**Park patrol robot: product brief**

**Who and why**
- Park operators lack staff for evening and weekend rounds.
- They need a wheeled outdoor robot that patrols paths, watches with cameras in a pan and tilt head, speaks warnings and returns to its dock.

**Volume, cost and maker**
- 50 a year.
- Parts and labour: at most €14,000 each. Tooling: at most €5,000 for the whole product.
- We are a small metalwork and assembly shop. Fitters use hand tools.

**Size and mass**
- At most 1,100 mm long, 700 mm wide and 1,200 mm high, wherever the head points.
- At most 75 kg.

**Driving**
- At least 5 km/h.
- Climb wet paved paths of 8°, and stay parked on them facing either way.
- Cross 20 mm slab edges at speed. Keep four wheels down when one stands 20 mm low.
- Drive on after hitting a kerb at full speed.
- Turn round within 4 m.

**Watching**
- Lenses at least 750 mm above ground at every head angle.
- View in every direction, and 25° up and down.

**Power and environment**
- 48 V, 200 W on average, 4 hours per charge.
- Outdoors all year, -20 to 45 °C, IP54.

**People**
- Visitors push the head and lean on panels with up to 100 N. Nothing may break.
- Emergency stop between 600 and 900 mm above ground.
- When reversing, it stops on touching someone.

**Existing dock**
- The robot backs in.
- Two sprung contacts on the middle line, 99 and 178 mm above ground, 58 V and 10 A.

---

I began with 60 kg, but the pieces add up to about 68 kg, so I size everything for 68 kg, or 667 N. An 8° path pulls back with 667 × sin 8° = 93 N. With 2 % rolling resistance that is about 106 N, or 5.3 N m at each of two driven 200 mm wheels. A kerb at full speed and a 20 mm slab edge are the hard cases: the first loads the front axle, the second whips the camera head.

**Wheels that suit a park path**

Four driven wheels with skid steering would be the simplest layout. Turning on the spot, the tyres scrub sideways. At 0.7 of friction each grips with 117 N, and about 91 N of that must push along the tyre, or 9.1 N m. That takes all of a hub motor's rated 9 N m on level ground, it scuffs the paving, and it needs two more motors. I choose two driven rear wheels and two steered front wheels, with a wheelbase of 530 mm.

The rear wheels are bought 48 V hub motors, rated 9 N m and 160 rpm, which gives 6 km/h. Each has a 12 N m spring brake with a release lever, so a dead robot can be pushed.

With four rigid wheels, one hangs in the air on a sunken slab. Sprung arms at each corner would cure that, but cost four sets of arms and dampers. Instead the rear axle rocks ±4° on one central pivot. Over its 430 mm track that is 30 mm from wheel to wheel. The axle is an aluminium bar, 50 x 30 mm, with the pivot bored through it. With 1 kN on each tyre, 215 N m on the bored section's 5,280 mm³ gives 41 MPa. Two cellular rubber springs centre it, and two harder bushes stop it.

At the front, a 40 mm square aluminium beam carries steel knuckles on 16 mm kingpins. The front track is 360 mm, narrower than the rear, because the tyres need room to swing; about 10 mm is left to the side panel at full lock. One servo turns a crank, and two tie rods turn the knuckles. Turning at rest needs about 3 N m, if the tyres grip over a 15 mm radius; the servo is rated 9 N m. Its safety clutch slips at 30 N m, when a wheel meets about 600 N (30 N m over the 50 mm crank; the steering arm and the tyre's offset are both 60 mm). Two 5 mm dowels carry that torque into the crank at 64 MPa.

The beam bolts to an 8 mm steel cheek with gussets before and behind it. A kerb hit at 6 km/h brings 95 J. If tyre and axle give 22 mm, the force peaks near 8.7 kN. I estimate 203 MPa in the steel, against a yield of 235.

**A frame that can be opened**

A load-bearing sheet shell would be cut open for hood, hatch and tail, right where the neck's load has to pass. So I weld a frame from 25 x 1.5 mm square steel tube, with 3 mm walls in the rafters, and hang light covers on it. Tube needs only a saw and a drill, which suits the cost aim. The 9 kg battery lies low in a folded aluminium tub between the axles. At 48 V and 20 Ah it holds 960 Wh.

**Getting the cameras up**

The body tops out near 570 mm, so the cameras need a neck. A single mast would need a fork on top to hold the tilt shaft at both ends. Two 50 mm square aluminium struts do that directly, and carry the cables inside. They lean forward 45° from a foot beside the frame's main posts. This moves the front lens 196 mm forward, so the nose hides only about 0.1 m of ground ahead.

A 20 mm edge at full speed may put 570 N m into the foot, by my estimate. Each strut then sees 285 N m on 8,340 mm³, or 34 MPa; beside its welds the aluminium yields near 115. The 2 mm deck could not take this, so the foot bolts through it to a 5 mm steel plate, welded to the rafters and to a cross tube under each edge. With 1.5 mm walls the rafters would reach an estimated 210 MPa here, close to yield; their 3 mm walls bring that down to 126 MPa.

Tilting 30° needs about 3 N m: 2 kg at 224 mm and 3.5 kg at 50 mm, times sin 30°. A belt drive would need a brake to hold the head without power. I take a 62:1 worm set behind a 0.4 N m stepper: 25 N m before friction, of which I count on 6. The shallow worm and the motor's detent hold the head. Because a worm can't be pushed back, its wheel sits in a slip clutch set to 18 N m, or 61 N at the top of the head. A harder push slips the clutch until a steel lug meets its stop and passes the load to the shaft.

Pan carries little load, so a toothed belt of 4:1 and the same stepper give 1.2 N m rated. The same bearings and encoders serve both axes.

**Covers without moulds**

€5,000 won't buy moulds for the covers, and over 50 robots a year they would not pay. Hood, deck, hatch and tail are 2 mm aluminium, laser-cut, then rolled or folded where they bend. The side panels need round edges and pockets, so they are routed from 10 mm ABS down to a 3 mm skin. Double-curved pieces, such as head, column and rear trims, are printed in nylon powder. Foam gaskets cover what these processes leave in the seams. The drains in tub, column and antenna posts are 6 mm wide and would let dust in, so each has a sintered filter plug.

**Cables, touch and dock**

Power and motor leads climb the left strut, network and stop circuit the right. They run through the hollow tilt shaft and wind round it with slack for the tilt; those for the head go on through a slip ring. They unplug at the front tray, so column and head come off whole.

Two rear bars sit at the dock's contact heights. They are 510 mm long, to cover the tyres: at 450 mm each tyre would stick out by 18 mm, where no switch feels a touch. Each has a 50 mm foam pad over a ribbon switch, with a brass strip in its face. The pad gives 25 mm; stopping from 0.2 m/s in that needs 0.8 m/s², and more for the delay of relay and brakes: each 0.05 s takes 10 mm.

**Order of assembly**

The frame is welded and coated first. Then come rear axle, rear tray, side panels and lidar, while a driver still reaches their screws from inside. Tub and front axle go up from below, and the front tray slides in from the nose. Neck, column and head follow, then hood, tail, battery and hatch. In service the hatch's six screws free the way to the battery, and four bolts drop the front axle.

**Check against the brief**

- Size: met. 895 x 616 x 1,029 mm with the head level; at worst about 920 long and 1,070 high with it tilted and turned.
- Mass: met by estimate, about 68.4 kg. The changes still open must fit in the 6.6 kg left.
- Speed: met, 6 km/h.
- Climbing 8°: met, 5.3 of 9 N m. With half the weight behind, and 50 N more on the slope, the rear tyres need 0.28 of friction (106 of 383 N); wet paving gives about 0.4.
- Parking on 8°: missed. Only the rear wheels brake. Nose down on wet paving I expect them to slide beyond about 10°, although the robot can climb steeper. At 8° a push of 23 N would start it, so the front wheels need spring brakes too, again with release levers. How a brake fits the open front rim, and how its cable passes the kingpin, has to be worked out.
- Slab 20 mm low: the axle's travel is enough, 25 mm under a front wheel and 30 mm under a rear one, but its springs aren't shown to be soft enough. Pressed 6.4 mm, one may push with 520 N at most (333 × 180 / 115), or a front wheel lifts. Their rate has to be fixed.
- 20 mm edges and kerb: to be tested. The rafters reach an estimated 126 MPa under the neck, and the solid tyres soften little. Repeated, such stress can crack welds in time and drop the neck, so an endurance run over such edges must follow. At 75 kg a kerb may bring 224 MPa (203 × 75 / 68) into the front cheek, so that test needs the final mass. This estimate is within 5 % of yield, so a thicker cheek has to be worked out.
- Turning: met, about 3.2 m over the corners.
- Lens height: met, 869 mm in the head and about 790 mm in the column, at the lowest tilt.
- View all round: met, pan ±170° with side cameras covering the gap.
- View 25° up and down: met ahead and behind, by ±30° of tilt. Sideways the tilt axis, which lies below the pan, only rolls the picture, so the lens's own field has to do. It must be at least 50° high; each head camera has 58°, so this is met too, by 29° up and down with the head level.
- Four hours at 200 W: met with a new battery, 4.8 h; to be tested in frost. Below 83 % of its capacity (4 / 4.8) the battery must be replaced. The average has to be measured again with front brakes and scanner.
- -20 to 45 °C: to be tested. The battery has a heater, and a fan cools the electronics.
- IP54: missed. A gap under the head is open, and dust gets in there. It needs a seal that still lets the head's shell come off, which has to be worked out. Slits of 0.5 to 1 mm at the front tray's nose edge and round the rear tray, and the 7 mm notches at its rear corners, need seals too. Then IP54 is to be tested, and with it whether the drains still run through their filter plugs.
- 100 N push: missed. On an 8° cross slope its 103 N m at the head's top can tip the robot, as the weight, some 0.3 m up, holds no more. Both tracks must widen by about 100 mm, which adds 33 N m (667 × cos 8° × 0.05), and a tipping test must pass. The frame keeps its width, but this has to be worked out: the side panels need openings for the front tyres, the front gussets must move out with the wheels, and the rear pads must grow by as much. That panels, posts and head bear 100 N unbroken isn't shown either, and needs a load test.
- Emergency stop: met, 719 to 814 mm over the tilt.
- Spoken warnings: two 2 W loudspeakers in the head; how far they are heard has to be tested.
- Stop on touch when reversing: to be tested over the pads' 510 mm, which cover the tyres; missed beyond them, where the antenna posts have no switch. The ribbon switches end 13 mm inside the tyres' outer edges, so the test must press the pads' ends too. The posts need contact edges, whose shape and leads to the safety relay have to be worked out. The nose has no bumper and relies on lidar and depth cameras. It needs a safety-rated outdoor scanner that sees beyond the braking distance; its type, place and wiring have to be worked out. This must free the drives by itself once the way is clear, as the stop circuit waits for the reset button.
- Dock: heights met, strips at 99 and 178 mm. To be tested: the sprung contacts must not close the ribbon switches, which takes only 5 N.
- Cost: not costed. Parts and labour have to be priced against €14,000, and welding jigs and other tooling against €5,000. Sawn tube, laser-cut sheet, printed shells and shared drive parts serve it. The outdoor scanner is dear, and should be priced first.

The model below doesn't have the changes that are still open: front brakes, wider tracks, a thicker front cheek, contact edges on the posts, the outdoor scanner and the seals under the head and at the trays. Parking, pushes, touch, the nose and dust hold up its release, and so does the endurance run over slab edges.

design.py (build123d, millimetres) builds the pieces and their assembly, and ends with product, the parts list, where each made piece names the folder of its shop programs. Its other words: bodies: what moves as one, the first standing still; joins: how the copies of a body hold; joints: a tree, each at 0 in the pose drawn; stops: copies that meet at the end of a range; loops: pins that close a linkage; couples: gears, screws, belts and cables; rolls: how it runs on the floor; cables: drawn only; order: each copy with the way it comes from, and how far; show: about six seconds of the product at work; along: threaded on before the wire is fixed; bends: pressed aside as the other moves; yearly: how many are made in a year; spec: the ratings, loads, sizes and flows of such a product; drives: what moves each axis; tools: tool points with their payload; tolerances: datums, sizes and fits that matter, by piece. Part 1 of 5:

FILE: design.py
"""Park patrol robot: rear hub motors on a rocking axle, steered front wheels, a fixed neck and a pan and tilt camera head.

x runs from the nose rearward, the robot's left side is -y.
"""
from functools import cache
from math import acos, atan2, cos, degrees, hypot, pi, radians, sin, sqrt, tan

from build123d import *


# Stock
SHEET, SHEET_R = 2, 2.5  # panels and small brackets, with the inner bend radius
TRAY, TRAY_R = 3, 3.5  # tub, trays, head base and large brackets
GUSSET_T, PLATE, THICK_PLATE = 4, 5, 8  # plates welded into the frame
TUBE, TUBE_WALL, RAFTER_WALL, TUBE_R = 25, 1.5, 3, 3
WALL = 3  # printed shells
FOAM, FOAM_GAP, THICK_FOAM, THIN_FOAM, THIN_GAP = 3, 2, 8, 1, 0.7  # gaskets, free and squeezed
PITCH = {3: 0.5, 4: 0.7, 5: 0.8, 6: 1, 8: 1.25, 10: 1.5, 12: 1.75}
CLEAR = {3: 3.4, 4: 4.5, 5: 5.5, 6: 6.6, 8: 9, 10: 11}
PRESS, RING_PRESS, LEAD_IN, COUNTERSINK = 0.04, 0.02, 0.5, 2.24  # interference of pressed shafts and bearing rings; chamfer of bores; ISO 10642 head in diameters
DOWEL_PRESS, RUBBER_PRESS, SEAL_PRESS = 0.03, 0.3, 2  # dowel holes are reamed under size; rubber parts are made over size, and more so where they seal
RIVET_HOLE, CLINCH_HOLE, SLEEVE_D, BUSH_HOLE = {4: 6, 5: 7}, {3: 4.2, 4: 5.4, 6: 8.7}, 8, 18  # for rivet nuts, clinch nuts and standoffs, crush sleeves and cable bushes
BEARINGS = {"6201": (12, 18.4, 32, 10), "6805": (25, 28.8, 37, 7), "708": (8, 12.5, 22, 7)}  # bore, inner ring, outside, width

# Body
HALF_WIDTH, PANEL, PANEL_SKIN, PANEL_EDGE, PANEL_PROUD = 245, 10, 3, 4, 2
INNER = HALF_WIDTH - PANEL
SKIRT_Z, KNEE_X, RISE_ANGLE = 115, 355, 18.5
HOOD_Z, HOOD_ANGLE, NOSE_R, HOOD_END = 366, 20.5, 38, 412
APEX_X, APEX_R, BACK_ANGLE, TAIL_R = 563, 30, 43, 8
TRIM_DEPTH, TRIM_EDGE, TRIM_IN, TRIM_OUT, SEAM = 73, 18, 205, 243, 2
DECK_WIDE_END, DECK_END, GAP = 517, 45, 0.5
HATCH_END, LEDGE, LEDGE_W, LEDGE_SCREW_V, FITTING_V = 312, (25, 392), 25, (70, 180, 290, 335, 383), 355  # down the back
LIDAR_RIB_U, HOOD_RIB_U, HOOD_SCREW_U, HOOD_REAR_SCREW = 160, 408, (60, 230, 385), (403.5, 75)  # up the hood
HOOD_GASKET, HOOD_GASKET_W, LIDAR_PLATE, HOOD_LIFT = (24, 453.5), 20, (142, 106, 145), 68
WINDOW_W, WINDOW_H, WINDOW_R, WINDOW_Z, WINDOW_T, WINDOW_LAP, TAPE = 290, 104, 42, 224, 3, 8, 1
EYE_Y, EYE_Z, EYE_W, EYE_H, DEPTH_CAMERA = 79, 252, 54, 14, (64, 22, 34)
COVER_AT, COVER_R, COVER_TIP_R, COVER_SPAN, COVER_ANGLE, COVER_T, COVER_EDGE = (468, 438), 65, 40, 134, 29, 6, 3
POST_X, POST_Y, POST_TOP, POST_D, POST_NECK, POST_H, POST_SLANT = 176, 284, 448, 48, 28, 102, 23
POST_LOW_SCREW, POST_CABLE_Z, POST_RIB, ANTENNA_STUD = 358, 373, 50, (8, 10)
LIDAR_X, LIDAR_Z, LIDAR_D, LIDAR_H = 122, 450, 72, 38
MOUNT_W, MOUNT_R, MOUNT_TAIL, MOUNT_TAIL_W, MOUNT_TAIL_R = 78, 24, 68, 46, 10
MOUNT_TOP, LIDAR_RING = 5, (54, 66)  # the gasket under the lidar
BAR_X, BAR_Z, BAR_L, BAR_H, BAR_T, PAD_T, PAD_EDGE = 835, (99, 178), 510, 50, 10, 50, 4
BAR_SCREW_Y, SONAR_Y, PAD_CHANNEL, RIBBON, RIBBON_AT = 45, 150, (330, 20, 30), (460, 10, 3), -15
RAIL_SCREW_X = 760
CONTACT_L, CONTACT_H, CONTACT_T, CONTACT_RECESS = 200, 24, 4, 6

# Frame
FRAME_Z, FRAME_X0, FRAME_X1, MAIN_POST_X = 225, 13, 797, 470
FRAME_TOP, FRAME_Y, FRAME_IN = FRAME_Z + TUBE, INNER - TUBE / 2, INNER - TUBE
RAIL_Z, FRONT_POST_X, FOOT_Z = FRAME_Z + TUBE / 2, FRAME_X0 + TUBE / 2, SKIRT_Z + PANEL_PROUD + SHEET
RAFTER_DEPTH, STAY_DEPTH = SHEET + PLATE + TUBE / 2, 54
NECK_RIB_U = (-36, 22)  # a cross tube under each edge of the neck plate, from the middle of the foot
TRAY_SCREW_Y, TRAY_Y, TRAY_TOP = 150, FRAME_IN - 1, FRAME_TOP + TRAY
GUSSET_Y, SEAL_LAP, SEAL_FOOT, SEAL_T, BEAD, DRAIN_D, DRAIN_IN, DRAIN_PLUG_L = 97, 6, 12, 1.5, 4, 6, 16, 2.5
TUB_X0, TUB_X1, TUB_Y, TUB_Z, TUB_SCREW_X = 336, 637, 180, 107, (360, 470, 580)
BATTERY_X, BATTERY, BATTERY_KEY, BATTERY_KEY_Y = 455, (170, 250, 150), (12, 40, 120), 60
GUIDE_W, GUIDE_H, GUIDE_FOOT, GUIDE_LIP, GUIDE_FLARE, STRAP_X, STRAP_W, STRAP_T, STRAP_BAR = 46, 45, 24, 24, 25, 27, 25, 1.2, 8
HOLDER, HOLDER_Z = (20, 46, 22), 308

# Running gear
WHEEL_R, FRONT_X, WHEELBASE, REAR_Y = 100, 162, 530, 215
REAR_X = FRONT_X + WHEELBASE
HUB_D, REAR_TYRE_W, FRONT_TYRE_W, RIM_D = 140, 56, 44, 128
AXLE_D, AXLE_FLATS, AXLE_END = 17, 14, 80
REAR_BEAM, ROCK, ROCK_BUSH_D = (50, 360, 30), 4, 20
ROCK_Z, ROCK_GAP, ROCK_PLAY, PIVOT_HOLE = WHEEL_R + AXLE_FLATS / 2 + REAR_BEAM[2] / 2, 55, 0.4, 10.2  # the sleeves slip in with play, which their bolts close
ROCK_STOP_Y, ROCK_STOP_Z, ROCK_STOP_D, ROCK_SPRING_Y, ROCK_SPRING_D = 150, 157.7, 20, 115, 42
CLAMP_Y, CLAMP, CLAMP_SCREWS, CLAMP_THREAD, CLAMP_SINK = 159, (50, 42, 23), (30, 24), (6, 16), (11, 6)
KINGPIN_Y, SCRUB = 120, 60
FRONT_BEAM, FRONT_BEAM_Z, BEAM_SCREW_Y = (40, 2 * KINGPIN_Y + 40, 40), 158, (-80, -30, 30, 80)
KNUCKLE_T, ARM_T, ARM, KINGPIN_SEAT, STUB_SEAT, JOURNAL = 22, 12, 60, 16, 14, 11.98
BUSH_JOURNAL, BUSH_FLANGE, KINGPIN_FLOAT = 15.94, 2, 0.6  # in the 16 mm plain bushes; the float takes the bar's tolerance and its coat
CRANK, CRANK_SPREAD, CRANK_T, CRANK_PILOT, STEER = 50, 13, 10, 10.1, 31
SERVO_X, SERVO_SCREW_R, CRANK_SCREW_R, BALL_W, ROD_END = FRONT_X + ARM + CRANK, 24, 12, 12, 36
BALL_Z = WHEEL_R + ARM_T / 2 + BALL_W / 2
CRANK_Z, SERVO_Z = BALL_Z + BALL_W / 2, FRONT_BEAM_Z - FRONT_BEAM[2] / 2

# Neck
TILT_X, TILT_Z, TILT, PAN = 268, 736, 30, 170
STRUT, STRUT_WALL, STRUT_R, STRUT_Y, STRUT_ANGLE, FOOT_T = 50, 3, 2, 145, 45, 25
STRUT_HEAD, SPIGOT, SPIGOT_L, SPIGOT_LEAD = 45, 43, 40, 1.5  # it enters the smallest raw bore, and four screws draw it against one wall
FOOT_BOLT_Y, FOOT_THREAD, FOOT_DOWEL_Y, FOOT_CABLE_D, POD_SCREW_Y, POD_CABLE_D = (-100, -50, 50, 100), (8, 15), 75, 25, 17, BUSH_HOLE
POD_FRONT, POD_REAR, POD_SHOULDER, POD_TOP, POD_SET_BACK, POD_SOUND = 384, 434, 588, 621, 7, 208
POD_NIB_D = 8
COLUMN_R, COLUMN_Y, COLUMN_H, COLUMN_WALL, COLUMN_EDGE = 65, 40, 153, 2.5, 5
BARREL_D, BARREL_Y, NECK_D, NECK_Y = 78, 108, 52, 119
FACE_W, FACE_H, FACE_Z, FACE_SCREWS, STOP_Z, COLUMN_CAMERA_Z, PANEL_HOLE = 70, 143, 77.5, (59, 131), 35, 109, 22.3

# Tilt drive, about the tilt axis
SHAFT_D, SHAFT_BORE, SHAFT_Y, SHAFT_PLAY = 25, 16, 138, 0.04
SHAFT_WINDOW, SHAFT_WINDOW_Y, SET_SCREW, SET_SCREW_Y, FLAT, FLAT_W = (44, 12), 68, 8, 129, 1, 10
MODULE, TEETH, WORM_AT, WHEEL_FACE, BACKLASH, WORM_D, WORM_L = 1, 62, 40, 12, 0.05, 17.9, 24  # DIN 3976
LEAD_ANGLE = 3.2
WORM_LEAD = pi * MODULE / cos(radians(LEAD_ANGLE))
CORE_Y, CORE_R, CORE_BORE, CORE_TOP, SPINE, MOTOR_SEAT, WORM_SEAT = 20, 46, 67, 138, (-22, 14), 70, 30
CAP_SCREW_R, CAP_T, CAP_HUB_D, CAP_H, CAP_PILOT, CAP_RELIEF_D, ENCODER_SCREW_R = 40, 5, 56, 13, 3, 48, 24
PIN, HUB_PIN_L, HUB_PIN_Y = 5, 32, 14.5
TILT_FLOAT = 0.2  # the left bearing floats before the clutch hub; the right one, between hub and encoder ring, locates the column
CLUTCH_D, CLUTCH_FLANGE, CLUTCH_SEAT, CLUTCH_FLATS, CLUTCH_COLLAR, CLUTCH_NOSE = 63, 5, 36, 32, 34, 28
CLUTCH_THREAD, CLUTCH_PITCH, CLUTCH_NUT = 30, 1.5, (45, 38, 7)  # lock nut KM 6, DIN 981
SPRING_BORE, SPRING_T, SPRING_FREE, SPRING_FITTED = 31, 1.8, 4.15, 3.3  # disc spring C 63, DIN 2093: 3 kN as fitted
TILT_STOP, STOP_ANGLE, STOP_LUG_R, STOP_LUG_W, STOP_RECESS_R = 33, 120, 38.5, 10, 42
THRUST_T, RETAINER_W, ADJUSTER = 4, 16, 6
SPINDLE_SCREWS, RETAINER_SCREW_Y, SHELL_REAR_SCREW, SHELL_TAB_SCREW = (19, 32), 15.5, (15, 14), (13, 72)
NEMA, NEMA_HOLES, NEMA_PILOT, NEMA_L = 42.3, 31, 22, 52  # NEMA 17

# Head, about the pan axis and from its underside
HEAD_Z, HEAD_FRONT, HEAD_REAR, HEAD_Y, HEAD_H = TILT_Z + COLUMN_H + 2, -123, 142, 102, 138
HEAD_EDGE, HEAD_CORNER, CHIN_H, CHIN_Y, CHIN_X = 18, 14, 18, 91, -100
LENS_Z, LENS_D, LENS_T, LENS_DOME, SIDE_LENS_X, EAR_X, EAR_D, EAR_H, EAR_CAP_D, EAR_HOLE = 69, 20, 1.5, 1.2, 10, 81, 70, 10, 56, 54
EAR_BORE, EAR_PLUG_D, EAR_LIP, EAR_RIBS, EAR_RIB, EAR_RIB_R = 44, 30, 1.5, 12, 2.5, 26
HOUSING_D, HOUSING_H, SPACER_L, PAN_MOTOR_X, PAN_MOTOR_Z = 56, 36.2, 15, 68, 57
SLIP_D, SLIP_L, SLIP_SCREW_Z, SLIP_FLATS, FORK_X, FORK_Z, BELT_SLACK = 15.5, 45, 53, (16, 7), -50, 95, 6
ENCODER_HUB, ENCODER_GAP = 10, 1
BELT_PITCH, BELT_W, BIG_TEETH, SMALL_TEETH, PULLEY_SCREW_Z = 3, 9, 60, 15, 17
PULLEY_Z, PAN_FLAT, LUG_R, TOOTH_R, LUG_TIP, LUG_FLANK = PAN_MOTOR_Z + PLATE, 2, 43, 39.5, 4, 22
SPINDLE_TOP, SPINDLE_BORE, SPINDLE_PILOT, CAMERA_REACH = 85, 16, 22, 41
HEAD_BOARD, HEAD_BOARD_AT, CONTROLLER_BOARD, CONTROLLER_AT, BOARD_T, BOARD_EDGE = (76, 104), (87, 0, 93), (90, 130), (290, -72), 1.6, 5
# The middle of each board's plugs
CONTROLLER_PLUGS = {"supply": (36, -44), "fan": (36, -22), "contactor": (36, -8), "left driver": (36, 8), "right driver": (36, 24), "left sonar": (36, 42), "right sonar": (20, 58),
                    "steering": (-37, 10), "computer": (-20, 58), "battery": (0, 58), "safety relay": (-36, 36), "head": (-36, -20), "tilt motor": (-36, -42)}
HEAD_PLUGS = {"supply": (-30, -30), "tilt encoder": (-30, 6), "hub": (-30, 30), "pan encoder": (-12, -45), "left speaker": (14, -45), "right speaker": (14, 45), "pan motor": (30, -22)}
PLUG_H = 7

X, Y, Z = Vector(1, 0, 0), Vector(0, 1, 0), Vector(0, 0, 1)
SIDES = (-1, 1)  # left, right
SIDE = Plane.XZ  # its normal points to the left
UP, DOWN = (Align.CENTER, Align.CENTER, Align.MIN), (Align.CENTER, Align.CENTER, Align.MAX)
CUT = Mode.SUBTRACT


# Lines of the side view: a point (x, z) and an angle
def line(x, z, angle, off=0):
    return x - off * sin(radians(angle)), z + off * cos(radians(angle)), angle


def along(a, distance):
    return a[0] + distance * cos(radians(a[2])), a[1] + distance * sin(radians(a[2]))


def meet(a, b):
    turn = radians(b[2])
    return along(a, ((b[0] - a[0]) * sin(turn) - (b[1] - a[1]) * cos(turn)) / sin(radians(b[2] - a[2])))


def upright(x):
    return x, 0, 90


def level(z):
    return 0, z, 0


def hood_line(off=0):
    return line(0, HOOD_Z, HOOD_ANGLE, off)


def back_line(off=0):
    return line(*meet(hood_line(), upright(APEX_X)), -BACK_ANGLE, off)


def rise_line(off=0):
    return line(KNEE_X, SKIRT_Z, RISE_ANGLE, off)


def strut_line(off=0):
    return line(TILT_X, TILT_Z, -STRUT_ANGLE, off)


def corners(lines, radii=0):
    """The corner between each line and the next, with its radius."""
    radii = radii if isinstance(radii, tuple) else (radii,) * len(lines)
    return [(*meet(a, b), r) for a, b, r in zip(lines, lines[1:] + lines[:1], radii)]


def on_line(a, distance=0, y=0):
    """A place on a line of the side view, with x along it and z square to it."""
    x, z = along(a, distance)
    return Location((x, y, z), (0, -a[2], 0))


def at(x, y, z, axis=Z):
    """A place whose z points along axis: out of the work, for a hole or a screw."""
    return Plane((x, y, z), z_dir=axis).location


def grid(dx, dy, z=0, axis=Z):
    return [at(i * dx / 2, j * dy / 2, z, axis) for i in (SIDES if dx else (0,)) for j in (SIDES if dy else (0,))]


def circle_of(count, r, z=0, start=0, axis=Z):
    return [at(r * cos(radians(start + k * 360 / count)), r * sin(radians(start + k * 360 / count)), z, axis) for k in range(count)]


def within(parents, places):
    return [a * b for a in (parents if isinstance(parents, list) else [parents]) for b in places]


def seen_from(parent, places):
    return within(parent.inverse(), places)


def lifted(places, height):
    return [p * Pos(0, 0, height) for p in places]


def outline(points):
    """A face through points (x, y) or (x, y, corner radius)."""
    spots, ends = [Vector(*p[:2]) for p in points], []
    with BuildSketch() as sketch:
        with BuildLine():
            for k, (p, spot) in enumerate(zip(points, spots)):
                back, on = (spots[k - 1] - spot).normalized(), (spots[(k + 1) % len(spots)] - spot).normalized()
                reach = p[2] / tan(radians(back.get_angle(on)) / 2) if len(p) > 2 and p[2] else 0
                ends.append((spot + back * reach, spot + on * reach))
                if reach:
                    TangentArc(*ends[-1], tangent=-back)
            for (_, a), (b, _) in zip(ends, ends[1:] + ends[:1]):
                if (b - a).length > 1e-6:
                    Line(a, b)
        make_face()
    return sketch.sketch


def bent(points, thickness, radius):
    """The section of a sheet that lies right of the points; a third figure is that bend's own inner radius."""
    runs = [(*a[:2], degrees(atan2(b[1] - a[1], b[0] - a[0]))) for a, b in zip(points, points[1:])]
    near, far = [points[0][:2]], [line(*runs[0], -thickness)[:2]]
    for a, b, p in zip(runs, runs[1:], points[1:]):
        inner, left = p[2] if len(p) > 2 else radius, sin(radians(b[2] - a[2])) > 0
        near.append((*p[:2], inner + thickness * (not left)))
        far.append((*meet(line(*a, -thickness), line(*b, -thickness)), inner + thickness * left))
    return outline([*near, points[-1][:2], line(*points[-1][:2], runs[-1][2], -thickness)[:2], *far[::-1]])


def lobe(r1, r2, span):
    """Two circles, span apart along x, and the tangents between them."""
    a = acos((r1 - r2) / span)
    with BuildSketch() as sketch:
        with BuildLine():
            big = ThreePointArc((r1 * cos(a), r1 * sin(a)), (-r1, 0), (r1 * cos(a), -r1 * sin(a)))
            small = ThreePointArc((span + r2 * cos(a), -r2 * sin(a)), (span + r2, 0), (span + r2 * cos(a), r2 * sin(a)))
            Line(big @ 1, small @ 0)
            Line(small @ 1, big @ 0)
        make_face()
    return sketch.sketch


def rounded(w, h, r, x=0, y=0):
    """A rectangle with round corners, or a slot."""
    with BuildSketch() as sketch:
        with Locations((x, y)):
            if 2 * r == min(w, h):
                SlotOverall(max(w, h), min(w, h), 90 * (h > w))
            elif r:
                RectangleRounded(w, h, r)
            else:
                Rectangle(w, h)
    return sketch.sketch


# Features, each added to the part that is being built
def prism(sketch, plane, start, end, mode=Mode.ADD):
    extrude(plane.offset(start) * sketch, end - start, dir=plane.z_dir, mode=mode)


def turned(points, mode=Mode.ADD):
    """Revolves points (radius, z) about z."""
    revolve(Plane.XZ * outline(points), Axis.Z, mode=mode)


def block(xs, ys, zs, mode=Mode.ADD):
    with Locations((min(xs), min(ys), min(zs))):
        Box(*(abs(b - a) for a, b in (xs, ys, zs)), align=Align.MIN, mode=mode)


def bosses(places, d, depth, mode=Mode.ADD):
    with Locations(*places):
        Cylinder(d / 2, depth, align=DOWN, mode=mode)


def holes(places, d, depth):
    bosses(places, d, depth, CUT)


def seats(places, d, depth):
    """Bores that fit, with a lead-in."""
    holes(places, d, depth)
    with Locations(*places):
        Cone(d / 2, d / 2 + LEAD_IN, LEAD_IN, align=DOWN, mode=CUT)


def tapped(places, d, depth):
    """Blind threads, with the tap drill three pitches deeper."""
    holes(places, d, depth)
    holes(places, d - PITCH[d], depth + 3 * PITCH[d])


def blind(places, d, depth):
    """Holes that end in the drill's point."""
    holes(places, d, depth)
    with Locations(*lifted(places, -depth)):
        Cone(0, d / 2, 0.3 * d, align=DOWN, mode=CUT)


def countersunk(places, d, depth):
    """For ISO 10642 screws."""
    holes(places, CLEAR[d], depth)
    with Locations(*places):
        Cone(CLEAR[d] / 2, COUNTERSINK * d / 2, (COUNTERSINK * d - CLEAR[d]) / 2, align=DOWN, mode=CUT)


def mirrored(shape, plane=Plane.XZ):
    with BuildPart() as part:
        add(mirror(shape, plane, mode=Mode.PRIVATE))
    return part.part


# Places of the body
HOOD, BACK = on_line(hood_line()), on_line(back_line())
TILT_AT, HEAD = Pos(TILT_X, 0, TILT_Z), Pos(TILT_X, 0, HEAD_Z)
FOOT_U = meet(hood_line(), strut_line())[0] / cos(radians(HOOD_ANGLE))
FOOT = HOOD * Pos(FOOT_U, 0, 0)
LEAN = 90 - STRUT_ANGLE - HOOD_ANGLE  # of the struts, from square to the deck
SIDE_SCREW = (FRONT_POST_X, 339)
PANEL_SCREWS = {"front post": [(FRONT_POST_X, 170)], "rail": [(300, RAIL_Z), (590, RAIL_Z)], "main post": [(MAIN_POST_X, 345)],
                "rafter": [along(hood_line(-RAFTER_DEPTH), u) for u in (280, 430)]}
POST_BOLT = meet(hood_line(-RAFTER_DEPTH), upright(POST_X))
POST_SCREW_Z = (POST_LOW_SCREW, POST_BOLT[1])
TRIM_SCREWS = [along(back_line(-STAY_DEPTH), v) for v in (3, 378)]
LEDGE_SCREWS = [BACK * at(v, s * (TRIM_IN - 9), 0) for s in SIDES for v in LEDGE_SCREW_V]
HATCH_SCREWS, TAIL_SCREWS = ([p for p, v in zip(LEDGE_SCREWS, 2 * LEDGE_SCREW_V) if (v < HATCH_END) == hatch] for hatch in (True, False))
TAIL_FITTINGS = [BACK * at(FITTING_V, y, 0) for y in (-120, 120, 0)]  # isolator, charging socket and reset button
NOSE_SCREWS = [at(FRONT_POST_X, s * TRAY_SCREW_Y, FOOT_Z + TUBE) for s in SIDES]  # their heads are the pegs that the nose drops over
HOOD_SCREWS = [*(HOOD * at(u, s * FRAME_Y, 0) for s in SIDES for u in HOOD_SCREW_U), *within(HOOD * Pos(HOOD_REAR_SCREW[0], 0, 0), grid(0, 2 * HOOD_REAR_SCREW[1]))]  # in the hood's colour
HOOD_NUTS = lifted(HOOD_SCREWS, -SHEET - PLATE)
MOUNT, MOUNT_SEAT = Pos(LIDAR_X, 0, LIDAR_Z), HOOD * Pos(0, 0, -SHEET - FOAM_GAP)
MOUNT_SCREWS = [MOUNT_SEAT * at(u, y, -TRAY, -Z) for u, y in ((112, -24), (112, 24), (188, 0))]
LIDAR_SCREWS, LIDAR_CABLE = circle_of(3, 22, -MOUNT_TOP, 180, -Z), MOUNT_SEAT * Pos(135, 0, 0)
FOOT_HOLE_U = -4
FOOT_BOLTS = [at(FOOT_HOLE_U, y, 0, -Z) for y in FOOT_BOLT_Y]
FOOT_DOWELS = [at(FOOT_HOLE_U, s * FOOT_DOWEL_Y, 0, -Z) for s in SIDES]
FOOT_DOWEL_HOLES = (FOOT_DOWELS, 6 - DOWEL_PRESS, 16)
FOOT_CABLES = [at(-6, s * STRUT_Y, 0, -Z) for s in SIDES]
POD_SCREWS, POD_CABLE = [at(-2, s * POD_SCREW_Y, 0, -Z) for s in SIDES], at(-6, 0, 0, -Z)


# ---------------------------------------------------------------- Body panels
def side_outline():
    return outline(corners([level(SKIRT_Z), upright(0), hood_line(PANEL_PROUD), back_line(-TRIM_DEPTH - SEAM), rise_line()], (6, NOSE_R + PANEL_PROUD, 5, 5, 30)))


def side_pockets():
    """Between the lands that lie on the frame's tubes and behind the antenna post; the first is open below, for the steered tyre."""
    front, top, rear, low, r = upright(44), hood_line(-RAFTER_DEPTH - TUBE / 2), back_line(-90), rise_line(14), 8
    return [outline(corners(lines, r)) for lines in (
        [level(SKIRT_Z - 12), front, level(FRAME_Z), upright(330)],
        [upright(356), level(FRAME_Z), low],
        [level(FRAME_TOP), front, top, upright(POST_X - POST_RIB / 2)],
        [level(FRAME_TOP), upright(POST_X + POST_RIB / 2), top, upright(MAIN_POST_X - TUBE / 2)],
        [level(FRAME_TOP), upright(MAIN_POST_X + TUBE / 2), top, rear, low])]


SIDE_HOLES = [([at(x, 0, z, Y) for x, z in spots], d, depth) for spots, d, depth in (
    ([spot for spots in PANEL_SCREWS.values() for spot in spots], 5, 7.5),  # for M4 inserts
    ([SIDE_SCREW, *((POST_X, z) for z in POST_SCREW_Z)], CLEAR[4], PANEL), ([(POST_X, POST_CABLE_Z)], 8, PANEL))]


@cache
def make_left_side_panel():
    with BuildPart() as part:
        prism(side_outline(), SIDE, 0, PANEL)
        fillet(part.faces().sort_by(Axis.Y)[0].edges(), PANEL_EDGE)
        for pocket in side_pockets():
            prism(pocket, SIDE, 0, PANEL - PANEL_SKIN, CUT)
        for hole in SIDE_HOLES:
            holes(*hole)
    return part.part


def make_right_side_panel():
    return mirrored(make_left_side_panel())


def make_side_cover():
    with BuildPart() as part:
        prism(lobe(COVER_R, COVER_TIP_R, COVER_SPAN), Plane.XY, 0, COVER_T)
        fillet(part.faces().sort_by(Axis.Z)[-1].edges(), COVER_EDGE)
    return part.part


def mount_outline(depth, gap):
    """Where the upright lidar mount passes through a plane under the hood's face, with a gap round it."""
    slant = cos(radians(HOOD_ANGLE))
    middle = LIDAR_X / slant - depth * tan(radians(HOOD_ANGLE))
    return (rounded(MOUNT_W / slant + 2 * gap, MOUNT_W + 2 * gap, MOUNT_R + gap, middle)
            + rounded(MOUNT_TAIL / slant + 2 * gap, MOUNT_TAIL_W + 2 * gap, MOUNT_TAIL_R + gap, middle + MOUNT_TAIL / slant / 2))


def make_hood():
    """Nose and hood in one sheet. It lifts off over the lidar, which stays on the frame."""
    half = INNER - GAP
    path = [(PANEL_PROUD, FOOT_Z - SHEET), (*meet(upright(PANEL_PROUD), hood_line()), NOSE_R - SHEET), along(hood_line(), HOOD_END)]
    with BuildPart() as part:
        prism(bent(path, SHEET, SHEET_R), SIDE, -half, half)
        prism(rounded(WINDOW_W, WINDOW_H, WINDOW_R, 0, WINDOW_Z), Plane.YZ, 0, PANEL_PROUD + SHEET, CUT)
        prism(mount_outline(SHEET / 2, 1.2), Plane(HOOD), -SHEET, 0, CUT)
        holes(HOOD_SCREWS, CLEAR[5], SHEET)
    return part.part


def make_hood_tongue():  # an angle behind the nose's lower edge, which drops over two pegs
    x, z = PANEL_PROUD + SHEET, FOOT_Z + TUBE + 1
    with BuildPart() as part:
        prism(bent([(FRAME_X0 + TUBE, z), (x, z), (x, z + 17)], SHEET, SHEET_R), SIDE, -TRAY_SCREW_Y - 30, TRAY_SCREW_Y + 30)
        for peg in NOSE_SCREWS:
            prism(rounded(9, 14, 4.5, peg.position.X, peg.position.Y), Plane.XY, z, z + SHEET, CUT)
    return part.part


def make_hood_gasket():  # soft foam at its free size, close to the side panel; the hood's screws squeeze it from 8 to 5
    with BuildPart() as part:
        block(HOOD_GASKET, (-HOOD_GASKET_W / 2, HOOD_GASKET_W / 2), (-THICK_FOAM / 2, THICK_FOAM / 2))
        holes([at(u, (HOOD_GASKET_W - TUBE) / 2, THICK_FOAM / 2) for u in HOOD_SCREW_U], 10, THICK_FOAM)
    return part.part


def make_rib_gasket():  # under the seam of hood and deck, between the hood gaskets
    with BuildPart() as part:
        Box(TUBE + 4, 2 * (INNER - HOOD_GASKET_W), THICK_FOAM)
        holes(within(Pos(HOOD_REAR_SCREW[0] - HOOD_RIB_U, 0, THICK_FOAM / 2), grid(0, 2 * HOOD_REAR_SCREW[1])), 10, THICK_FOAM)
    return part.part


def lidar_plate_outline():
    return rounded(*LIDAR_PLATE[:2], 20, LIDAR_PLATE[2])


def make_lidar_gasket():  # hugs the mount, and is squeezed from 3 to 2 between its plate and the hood
    with BuildPart() as part:
        prism(lidar_plate_outline() - mount_outline(SHEET + FOAM_GAP / 2, -0.3), Plane.XY, 0, FOAM)
    return part.part


SEAM_LINE = (*meet(back_line(-TRIM_DEPTH - SEAM), hood_line(-4)), -BACK_ANGLE)
SEAM_L = (meet(SEAM_LINE, rise_line(4))[0] - SEAM_LINE[0]) / cos(radians(BACK_ANGLE))


def make_seam_gasket():  # the dark line between side panel and rear trim, squeezed from 3 to 2
    with BuildPart() as part:
        Box(SEAM_L, 5, FOAM, align=UP)
    return part.part


def make_edge_seal():
    """Clips on the edge of deck or tail panel, at x = 0."""
    web, low = 2 * GAP, -SHEET - FOAM_GAP
    section = [(-6, 0), (-6, 1), (web, 1), (web, -SHEET - 0.4), (7, -SHEET - 0.4), (9, 0.5 - SHEET), (12, 0.5 - SHEET), (12, low), (-6, low), (-6, -SHEET), (0, -SHEET), (0, 0)]
    with BuildPart() as part:
        prism(outline(section), SIDE, LEDGE_W - TRIM_IN - 1, TRIM_IN - LEDGE_W + 1)
    return part.part


@cache
def make_left_deck_seal():
    """A bead of sealant under the deck's edge, from the hood gasket over the apex to the trim's gutter."""
    start, under = DECK_WIDE_END - 3, (-SHEET - PLATE, -SHEET)
    path = [along(hood_line(-SHEET), start), (*meet(hood_line(-SHEET), back_line(-SHEET)), APEX_R - SHEET - PLATE), along(back_line(-SHEET), LEDGE[0])]
    with BuildPart() as part:
        prism(bent(path, PLATE, SHEET_R), SIDE, TRIM_IN - 6, TRIM_IN + 4)
        prism(outline([(HOOD_GASKET[1], -INNER), (start + 7, -INNER), (start + 7, 6 - TRIM_IN), (start, 6 - TRIM_IN), (start, 6 - INNER), (HOOD_GASKET[1], 6 - INNER)]), Plane(HOOD), *under)
    return part.part


def make_right_deck_seal():
    return mirrored(make_left_deck_seal())


def make_hatch_gasket():  # squeezed from 3 to 2
    with BuildPart() as part:
        Box(LEDGE[1] - LEDGE[0], 6, FOAM, align=UP)
    return part.part


def make_eye_gasket():  # squeezed from 3 to 2 between a depth camera and the nose window
    with BuildPart() as part:
        prism(rounded(*DEPTH_CAMERA[:2], 4, 0, EYE_Z - TRAY_TOP) - rounded(EYE_W - 2, EYE_H - 2, EYE_H / 2 - 1, 0, EYE_Z - TRAY_TOP), Plane.YZ, -FOAM, 0)
    return part.part


def window_outline(lap):
    return rounded(WINDOW_W + 2 * lap, WINDOW_H + 2 * lap, WINDOW_R + lap)


def make_window_tape():
    with BuildPart() as part:
        prism(window_outline(WINDOW_LAP) - window_outline(1), Plane.XY, -TAPE, 0)
    return part.part


def make_nose_window():
    with BuildPart() as part:
        prism(window_outline(WINDOW_LAP), Plane.XY, 0, WINDOW_T)
        for s in SIDES:
            prism(rounded(EYE_W, EYE_H, EYE_H / 2, s * EYE_Y, EYE_Z - WINDOW_Z), Plane.XY, 0, WINDOW_T, CUT)
    return part.part


def neck_holes(top, depth):
    """The foot's bolts, dowels and cables, through a sheet whose underside lies at top - depth."""
    for places, d in ((FOOT_BOLTS + POD_SCREWS, CLEAR[8]), (FOOT_DOWELS, 6.6), (FOOT_CABLES, FOOT_CABLE_D), ([POD_CABLE], POD_CABLE_D)):
        holes(within(top, lifted(places, depth)), d, depth)


def make_deck():
    path = [along(hood_line(), HOOD_END + 2 * GAP), (*meet(hood_line(), back_line()), APEX_R - SHEET), along(back_line(), DECK_END)]
    with BuildPart() as part:
        prism(bent(path, SHEET, SHEET_R), SIDE, GAP - TRIM_IN, TRIM_IN - GAP)
        prism(outline([(HOOD_END + 2 * GAP, s * (INNER - GAP)) for s in SIDES] + [(DECK_WIDE_END, s * (INNER - GAP)) for s in SIDES[::-1]]), Plane(HOOD), -SHEET, 0)
        neck_holes(FOOT, SHEET)
    return part.part


def make_rear_hatch():
    """A plain lid over the battery's way, with nothing wired to it."""
    with BuildPart() as part:
        prism(rounded(HATCH_END - DECK_END - 2 * GAP, 2 * (TRIM_IN - GAP), 1, (HATCH_END + DECK_END) / 2 + GAP), Plane(BACK), -SHEET, 0)
        holes(HATCH_SCREWS, CLEAR[5], SHEET)
    return part.part


OUTLETS, OUTLET, OUTLET_PITCH = 25, (36, 6), 13
OUTLET_AT = on_line(rise_line(), 500)


def make_tail_panel():
    """Stays on the robot, with isolator, charging socket and reset button."""
    path = [along(back_line(), HATCH_END + 2 * GAP), (*meet(back_line(), rise_line()), TAIL_R - SHEET), meet(rise_line(), upright(FRAME_X1 + 4))]
    with BuildPart() as part:
        prism(bent(path, SHEET, SHEET_R), SIDE, GAP - TRIM_IN, TRIM_IN - GAP)
        holes(TAIL_SCREWS, CLEAR[5], SHEET)
        holes(TAIL_FITTINGS, PANEL_HOLE, SHEET)
        for k in range(OUTLETS):  # air outlets, facing down out of the rain
            prism(rounded(*OUTLET, OUTLET[1] / 2, 0, OUTLET_PITCH * (k - (OUTLETS - 1) / 2)), Plane(OUTLET_AT), 0, SHEET, CUT)
    return part.part


def make_outlet_filter():
    with BuildPart() as part:
        Box(OUTLET[0] + 10, OUTLET_PITCH * OUTLETS + 10, 5, align=UP)
    return part.part


def trim_body(inset):
    """The rear trim's outer body, or with an inset the room inside it."""
    seam = back_line(-TRIM_DEPTH - 2 * inset)
    with BuildPart() as part:
        prism(outline(corners([seam, hood_line(-inset), back_line(-inset), rise_line(-40)], (0, APEX_R - inset, 0, 0))), SIDE, TRIM_IN - inset, TRIM_OUT - inset)
        rim = part.faces().sort_by(Axis.Y)[0].edges()
        fillet([e for e in rim if (BACK.inverse() * Pos(e.center())).position.Z > -TRIM_DEPTH + 10 and e.center().Z > 350], TRIM_EDGE - inset)
        prism(outline(corners([seam, hood_line(9), back_line(9), rise_line(inset)])), SIDE, 0, HALF_WIDTH, Mode.INTERSECT)
        tip = meet(back_line(-inset), rise_line(inset))
        prism(outline([along((*tip, 180 - BACK_ANGLE), 40), tip, along((*tip, 180 + RISE_ANGLE), 40)])
              - outline([along((*tip, 180 - BACK_ANGLE), 40), (*tip, TAIL_R - inset), along((*tip, 180 + RISE_ANGLE), 40)]), SIDE, 0, HALF_WIDTH, CUT)
    return part.part


@cache
def make_left_rear_trim():
    ledge_screws, screws = lifted(LEDGE_SCREWS[:len(LEDGE_SCREW_V)], -SHEET), [at(x, -TRIM_OUT, z, -Y) for x, z in TRIM_SCREWS]
    with BuildPart() as part:
        add(trim_body(0))
        add(trim_body(WALL), mode=CUT)
        prism(outline(corners([back_line(-TRIM_DEPTH), hood_line(-12), back_line(WALL - TRIM_DEPTH), rise_line(1)])), SIDE, INNER + GAP, TRIM_OUT - 2)  # lip for the seam gasket
        block((FRAME_X1 - 30, FRAME_X1 + 2), (-TRIM_IN, -INNER - GAP), (FRAME_TOP, FRAME_TOP + 50), CUT)  # clears the tail post
        for width, top in ((LEDGE_W, -SHEET - FOAM_GAP), (0, -SHEET)):  # ledge and gutter under the hatch
            prism(rounded(LEDGE[1] - LEDGE[0], width + WALL, 0, sum(LEDGE) / 2, (width - WALL) / 2 - TRIM_IN), Plane(BACK), -SHEET - FOAM_GAP - WALL, top)
        bosses(ledge_screws, 12, 9)
        holes(ledge_screws, 5, 9)
        bosses(lifted(screws, -1), 16, TRIM_OUT - INNER - 1)
        holes(screws, CLEAR[5], TRIM_OUT - INNER)
        holes(screws, 11, 3)
    return part.part


def make_right_rear_trim():
    return mirrored(make_left_rear_trim())


def make_antenna_post():
    """Its neck points along +y, to the side panel."""
    reach, r = POST_Y - HALF_WIDTH, POST_D / 2
    screws = [at(0, reach, z - POST_TOP, Y) for z in POST_SCREW_Z]
    with BuildPart() as part:
        Cylinder(r, POST_H, align=DOWN)
        block((-POST_NECK / 2, POST_NECK / 2), (0, reach), (0, -POST_H))
        fillet([e for e in part.edges().filter_by(Axis.Z) if 5 < e.center().Y < reach - 1], 8)
        prism(outline([(reach, -POST_H), (-r, -POST_H), (-r, (reach + r) * tan(radians(POST_SLANT)) - POST_H)]), Plane.YZ, -r, r, CUT)
        holes([at(0, 0, -10)], POST_D - 2 * WALL, 62)
        holes([at(0, 0, 0)], ANTENNA_STUD[0] + 1, ANTENNA_STUD[1])
        holes([at(0, reach, POST_CABLE_Z - POST_TOP, Y)], 8, reach)
        prism(rounded(9, 20, 4.5, 0, 4), Plane.XY, POST_CABLE_Z - POST_TOP - 3, -70, CUT)
        holes(screws, 5, 8)
        holes([at(0, -r, -67, -Y)], DRAIN_D, 5)  # drain
    return part.part


def make_lidar_mount():
    """Stands on the frame's lidar plate, and passes through the hood."""
    hood, feet = Plane(MOUNT.inverse() * MOUNT_SEAT), seen_from(MOUNT, lifted(MOUNT_SCREWS, -TRAY))
    with BuildPart() as part:
        prism(rounded(MOUNT_W, MOUNT_W, MOUNT_R), Plane.XY, -70, 0)
        prism(rounded(MOUNT_TAIL, MOUNT_TAIL_W, MOUNT_TAIL_R, MOUNT_TAIL / 2), Plane.XY, -70, 0)
        prism(rounded(MOUNT_W - 2 * WALL, MOUNT_W - 2 * WALL, MOUNT_R - WALL), Plane.XY, -70, -MOUNT_TOP, CUT)
        for foot in feet[:2]:  # bosses for the inserts
            block((foot.position.X - 12, foot.position.X + 7), (foot.position.Y * 0.7, foot.position.Y * 1.5), (-70, -MOUNT_TOP))
        prism(rounded(500, 200, 1, 100), hood, -100, 0, CUT)
        holes(feet, 5, 8)
        holes(LIDAR_SCREWS, CLEAR[3], MOUNT_TOP)
        holes([at(0, 0, 0)], 16, MOUNT_TOP)
        turned([(r, -z) for r, z in ring(LIDAR_RING[0] - 2, LIDAR_RING[1] + 2, FOAM_GAP)], CUT)  # groove for the gasket
    return part.part


def make_lidar_base_gasket():  # rings the lidar's screws and cables, and is squeezed from 3 to 2 in its groove
    with BuildPart() as part:
        turned(ring(*LIDAR_RING, FOAM))
    return part.part


def make_bumper_bar():
    with BuildPart() as part:
        prism(rounded(BAR_L, BAR_H, BAR_H / 2), Plane.XY, 0, BAR_T)
        holes(grid(2 * BAR_SCREW_Y, 0, BAR_T), CLEAR[6], BAR_T)
        holes(grid(0, 0, BAR_T), BUSH_HOLE, BAR_T)
    return part.part


CONTACT_Z, SONAR_D, SONAR_BEZEL, TAG_T = PAD_T - CONTACT_RECESS, 18, (22, 2.5), 1
TERMINAL_HOLE = ([at(0, 0, PAD_T)], BUSH_HOLE, PAD_T - PAD_CHANNEL[2])
SONAR_SINK, SONAR_HOLE = ((grid(2 * SONAR_Y, 0, PAD_T), d, depth) for d, depth in ((SONAR_BEZEL[0] + 0.5, SONAR_BEZEL[1]), (SONAR_D, PAD_T - PAD_CHANNEL[2])))


def pad_pockets():
    """The channel for cables and screw heads, and the ribbon switch's rebate, with their depths."""
    (length, width, depth), (long, wide, thick) = PAD_CHANNEL, RIBBON
    return (rounded(length, width, width / 2), depth), (rounded(long + wide + 4, wide + 4, wide / 2 + 2, 0, RIBBON_AT + 1), thick)


def contact_outline(gap=0):
    return rounded(CONTACT_L + 2 * gap, CONTACT_H + 2 * gap, CONTACT_H / 2 + gap)


@cache
def make_bumper_pad():
    """Closed-cell foam, bonded to its bar over a ribbon switch; it gives 25. Its dock contact lies 2 under the face, and the dock's fingers are sprung."""
    with BuildPart() as part:
        prism(rounded(BAR_L, BAR_H, BAR_H / 2), Plane.XY, 0, PAD_T)
        fillet(part.faces().sort_by(Axis.Z)[-1].edges(), PAD_EDGE)
        for pocket, depth in pad_pockets():
            prism(pocket, Plane.XY, 0, depth, CUT)
        prism(contact_outline(GAP), Plane.XY, CONTACT_Z, PAD_T, CUT)
        holes(*TERMINAL_HOLE)
    return part.part


def make_ribbon_switch():  # a push on the pad closes it
    with BuildPart() as part:
        prism(rounded(*RIBBON[:2], 1, 0, RIBBON_AT), Plane.XY, 0, RIBBON[2])
    return part.part


def make_sonar_pad():
    """The upper pad, with two ultrasonic sensors flush in its face."""
    with BuildPart() as part:
        add(make_bumper_pad())
        for hole in (SONAR_SINK, SONAR_HOLE):
            holes(*hole)
    return part.part


CONTACT_THREAD = ([at(0, 0, 0, -Z)], 4, CONTACT_T)


def make_dock_contact():
    with BuildPart() as part:
        prism(contact_outline(), Plane.XY, 0, CONTACT_T)
        holes(*CONTACT_THREAD)  # for its lead's ring terminal
    return part.part


def make_ring_terminal():
    with BuildPart() as part:
        prism(lobe(4, 2.4, 6), Plane.XY, 0, TAG_T)
        bosses([at(6, 0, 8)], 4, 8)
        holes([at(0, 0, TAG_T)], 4.3, TAG_T)
    return part.part


# ---------------------------------------------------------------- Neck
FOOT_HALF, FOOT_SHIFT = STRUT / 2 / cos(radians(LEAN)), FOOT_T * tan(radians(LEAN))
FOOT_SECTION = [(-FOOT_HALF, 0), (FOOT_HALF, 0), (FOOT_HALF - FOOT_SHIFT, FOOT_T), (-FOOT_HALF - FOOT_SHIFT, FOOT_T)]
FOOT_Y = STRUT_Y + STRUT / 2
STRUT_L = (meet(strut_line(), hood_line(FOOT_T))[0] - TILT_X) / cos(radians(STRUT_ANGLE)) - STRUT_HEAD - THIN_GAP
STRUTS = [on_line(strut_line(), STRUT_HEAD + THIN_GAP, s * STRUT_Y) for s in SIDES]
STRUT_SCREWS = within(Pos(SPIGOT_L / 2, 0, STRUT / 2), grid(20, 28))
SPIGOT_SHIFT = (STRUT - SPIGOT) / 2 - STRUT_WALL
STRUT_HEADS = [on_line(strut_line(), 0, s * STRUT_Y) for s in SIDES]
POD_FACE = on_line(strut_line(POD_SET_BACK - STRUT / 2), POD_SOUND) * Rot(180, 0, 0)
STRUT_CABLE_Y, STRUT_CABLE_D, SHAFT_SOCKET = 5, 20, 42


def make_neck_foot():
    """A bevelled bar that goes on with the struts' faces."""
    with BuildPart() as part:
        prism(outline(FOOT_SECTION), SIDE, -FOOT_Y, FOOT_Y)
        tapped(FOOT_BOLTS, *FOOT_THREAD)
        blind(*FOOT_DOWEL_HOLES)
        for places, d in ((FOOT_CABLES, FOOT_CABLE_D), (POD_SCREWS, CLEAR[4]), ([POD_CABLE], POD_CABLE_D)):
            holes(places, d, FOOT_T)
    return part.part


def box_tube(size, wall, r, length, start=0, end=0):
    """A square tube along x, its ends bevelled by start and end degrees."""
    a, b, h = tan(radians(start)) * size, tan(radians(end)) * size, size
    prism(rounded(size, size, r), Plane.YZ, -size, length + size)
    prism(rounded(size - 2 * wall, size - 2 * wall, max(r - wall, 0)), Plane.YZ, -size, length + size, CUT)
    prism(outline([(-a, -h), (length - b, -h), (length + b, h), (a, h)]), SIDE, -size, size, Mode.INTERSECT)


def make_strut():
    with BuildPart() as part:
        box_tube(STRUT, STRUT_WALL, STRUT_R, STRUT_L, 0, LEAN)
        holes(STRUT_SCREWS, CLEAR[5], STRUT_WALL)
    return part.part


def strut_head_outline():
    """Round in front and flat on top; x runs down the strut."""
    r = STRUT / 2
    top = line(0, 0, STRUT_ANGLE, r)
    with BuildSketch() as sketch:
        with BuildLine():
            arc = ThreePointArc(top[:2], (-r, 0), (0, -r))
            Polyline(arc @ 1, (STRUT_HEAD, -r), (STRUT_HEAD, r), meet(top, level(r)), arc @ 0)
        make_face()
    return sketch.sketch


SPIGOT_THREADS = (within(Pos(STRUT_HEAD + THIN_GAP, 0, -STRUT_WALL), STRUT_SCREWS), 5, 8)


def make_strut_gasket():  # keeps the rain out of the strut
    with BuildPart() as part:
        prism(rounded(STRUT, STRUT, STRUT_R) - rounded(SPIGOT, SPIGOT, 4, 0, SPIGOT_SHIFT), Plane.YZ, -THIN_FOAM, 0)
    return part.part


def strut_head_holes(s):
    """The shaft's socket, the cable way and the set screw."""
    r, end = STRUT / 2, STRUT_HEAD + SPIGOT_L
    return ([at(0, -s * r, 0, -s * Y)], SHAFT_D, SHAFT_SOCKET), ([at(end, s * STRUT_CABLE_Y, 0, X)], STRUT_CABLE_D, end), ([at(0, s * (SET_SCREW_Y - STRUT_Y), r)], SET_SCREW, r - SHAFT_D / 2 + 1)

@cache
def make_left_strut_head():
    r, end, (socket, way, set_screw) = STRUT / 2, STRUT_HEAD + SPIGOT_L, strut_head_holes(-1)
    with BuildPart() as part:
        prism(strut_head_outline(), SIDE, -r, r)
        prism(rounded(SPIGOT, SPIGOT, 4, 0, SPIGOT_SHIFT), Plane.YZ, STRUT_HEAD, end)
        chamfer(part.faces().sort_by(Axis.X)[-1].edges(), SPIGOT_LEAD)
        seats(*socket)
        holes(*way)
        holes(*set_screw)
        tapped(*SPIGOT_THREADS)
    return part.part


def make_right_strut_head():
    return mirrored(make_left_strut_head())


def make_microphone_pod():
    """A short stub between the struts, with a round cap and four sound holes."""
    def body(inset):
        seat, front = hood_line(FOOT_T + FOAM_GAP - inset), strut_line(POD_SET_BACK - STRUT / 2 + inset)
        lines = [seat, front, upright(POD_FRONT + inset), level(POD_TOP - inset), upright(POD_REAR - inset), level(POD_SHOULDER - inset), strut_line(STRUT / 2 - inset)]
        return outline(corners(lines, (0, 6, 22 - inset, 8 - inset, 0, 0, 0)))

    with BuildPart() as part:
        prism(body(0), SIDE, -STRUT / 2, STRUT / 2)
        prism(body(WALL), SIDE, WALL - STRUT / 2, STRUT / 2 - WALL, CUT)
        bosses(within(FOOT, lifted(POD_SCREWS, -FOOT_T - FOAM_GAP)), 12, 9 - FOAM_GAP)
        bosses(within(FOOT, lifted(POD_SCREWS, -FOOT_T)), POD_NIB_D, FOAM_GAP)  # stop on the foot when the gasket is squeezed
        holes(within(FOOT, lifted(POD_SCREWS, -FOOT_T)), 5, 9)
        holes(within(POD_FACE, grid(20, 20)), 8, WALL)
    return part.part


def make_pod_gasket():  # the dark line under the pod, squeezed from 3 to 2
    front, rear = POD_SET_BACK - FOOT_HALF - FOOT_SHIFT - GAP, FOOT_HALF - FOOT_SHIFT
    with BuildPart() as part:
        prism(rounded(rear - front, STRUT, 1, (front + rear) / 2), Plane.XY, 0, FOAM)
        holes(POD_SCREWS, POD_NIB_D, FOAM)
        holes([POD_CABLE], POD_CABLE_D + SEAL_PRESS + 4, FOAM)
    return part.part


# ---------------------------------------------------------------- Column shells
FACE_HOLES = [at(-COLUMN_R, s * FACE_SCREWS[0] / 2, FACE_Z + k * FACE_SCREWS[1] / 2, -X) for s in SIDES for k in SIDES]
FACE_OUT, COLUMN_LAP, V_RING_D = THIN_GAP + SHEET, 3, 35
FACE_FITTINGS = [at(-COLUMN_R - FACE_OUT, 0, z, -X) for z in (STOP_Z, COLUMN_CAMERA_Z)]
CORE_REAR = COLUMN_R - COLUMN_WALL - 2.5
SHELL_REAR_SCREWS = [at(COLUMN_R, s * SHELL_REAR_SCREW[0], SHELL_REAR_SCREW[1], X) for s in SIDES]
SHELL_TAB_SCREWS = [at(SPINE[0] - 4, s * SHELL_TAB_SCREW[0], SHELL_TAB_SCREW[1], -X) for s in SIDES]


def column_outline(inset):
    r = COLUMN_R - inset
    with BuildSketch() as sketch:
        with BuildLine():
            ThreePointArc((-r, 0), (0, -r), (r, 0))
            Polyline((r, 0), (r, COLUMN_H - inset), (-r, COLUMN_H - inset), (-r, 0))
        make_face()
    return sketch.sketch


def face_opening():
    return rounded(50, FACE_SCREWS[1] - 14, 6, 0, FACE_Z)


def column_shell(lip):
    """The left half of the column with its barrel; one half has a lip along the seam, the other its rebate."""
    wall, barrel, seam = COLUMN_WALL, BARREL_D / 2, 0.1
    barrel_axis = Plane((0, 0, 0), x_dir=X, z_dir=-Y) * Plane.XZ.location
    with BuildPart() as part:
        prism(column_outline(0), SIDE, seam, COLUMN_Y)
        fillet(part.faces().sort_by(Axis.Y)[0].edges().sort_by(Axis.Z)[:-1], COLUMN_EDGE)
        revolve(barrel_axis * outline([(0, COLUMN_Y), (barrel + 3, COLUMN_Y), (barrel, COLUMN_Y + 3), (barrel, BARREL_Y, 9), (NECK_D / 2, BARREL_Y, 2), (NECK_D / 2, NECK_Y), (0, NECK_Y)]), Axis.Y)
        prism(column_outline(wall), SIDE, 0, COLUMN_Y - wall, CUT)
        revolve(barrel_axis * outline([(0, 0), (barrel - wall, 0), (barrel - wall, BARREL_Y - wall, 9 - wall), (16, BARREL_Y - wall), (16, NECK_Y - 7), (18.5, NECK_Y - 7), (18.5, NECK_Y), (0, NECK_Y)]), Axis.Y, mode=CUT)  # seat of the 25 x 37 x 7 seal
        if lip:
            prism(column_outline(wall / 2 + 0.05) - column_outline(wall), SIDE, -COLUMN_LAP, seam)
        else:
            prism(column_outline(wall / 2 - 0.05), SIDE, 0, COLUMN_LAP + 2 * seam, CUT)
        prism(face_opening(), Plane.YZ, -COLUMN_R, wall - COLUMN_R, CUT)
        holes([at(0, 0, COLUMN_H)], V_RING_D - 2 * RUBBER_PRESS, wall)  # closes on the V-ring's body
        holes([at(0, -10, -COLUMN_R, -Z)], DRAIN_D, wall + 1)  # drain
        bosses(FACE_HOLES[:2], 9, 8)
        holes(FACE_HOLES[:2], 4, 8)
        bosses(SHELL_REAR_SCREWS[:1], 10, COLUMN_R - CORE_REAR)
        block((SPINE[0] - 4, SPINE[0]), (-7, -COLUMN_Y + 1), (SHELL_TAB_SCREW[1] - 9, SHELL_TAB_SCREW[1] + 9))  # tab to the core
        holes([SHELL_REAR_SCREWS[0], SHELL_TAB_SCREWS[0]], CLEAR[3], 5)
    return part.part


def make_left_column_shell():
    return column_shell(True)


def make_right_column_shell():
    return mirrored(column_shell(False))


def make_face_plate():
    with BuildPart() as part:
        prism(rounded(FACE_W, FACE_H, 5, 0, FACE_Z), Plane.YZ, -COLUMN_R - FACE_OUT, -COLUMN_R - THIN_GAP)
        holes(lifted(FACE_HOLES, FACE_OUT), CLEAR[3], SHEET)
        holes(FACE_FITTINGS, PANEL_HOLE, SHEET)
    return part.part


def make_face_gasket():
    with BuildPart() as part:
        prism(rounded(FACE_W - 1, FACE_H - 1, 5, 0, FACE_Z) - face_opening(), Plane.YZ, -COLUMN_R - THIN_FOAM, -COLUMN_R)
        holes(lifted(FACE_HOLES, THIN_FOAM), CLEAR[3], THIN_FOAM)
    return part.part


# ---------------------------------------------------------------- Head shell
LENSES = [at(HEAD_FRONT, 0, LENS_Z, -X), *(at(SIDE_LENS_X, s * HEAD_Y, LENS_Z, s * Y) for s in SIDES)]
EARS = [at(EAR_X, s * HEAD_Y, LENS_Z, s * Y) for s in SIDES]
HEAD_SCREWS = [at(x, s * (HEAD_Y - 10), 0, -Z) for x in (-82, 112) for s in SIDES]
BASE_REAR, BASE_Y = HEAD_REAR - HEAD_CORNER, HEAD_Y - WALL - GAP


def head_body(inset):
    front, rear, top, y = HEAD_FRONT + inset, HEAD_REAR - inset, HEAD_H - inset, HEAD_Y - inset
    with BuildPart() as part:
        prism(outline([(-y, inset), (y, inset), (y, top, HEAD_EDGE - inset), (-y, top, HEAD_EDGE - inset)]), Plane.YZ, front, rear)
        prism(outline([(front, inset, 10 - inset), (rear, inset, HEAD_CORNER - inset), (rear, top, HEAD_CORNER - inset), (front, top, 5 - inset)]), SIDE, -y, y, Mode.INTERSECT)
    return part.part
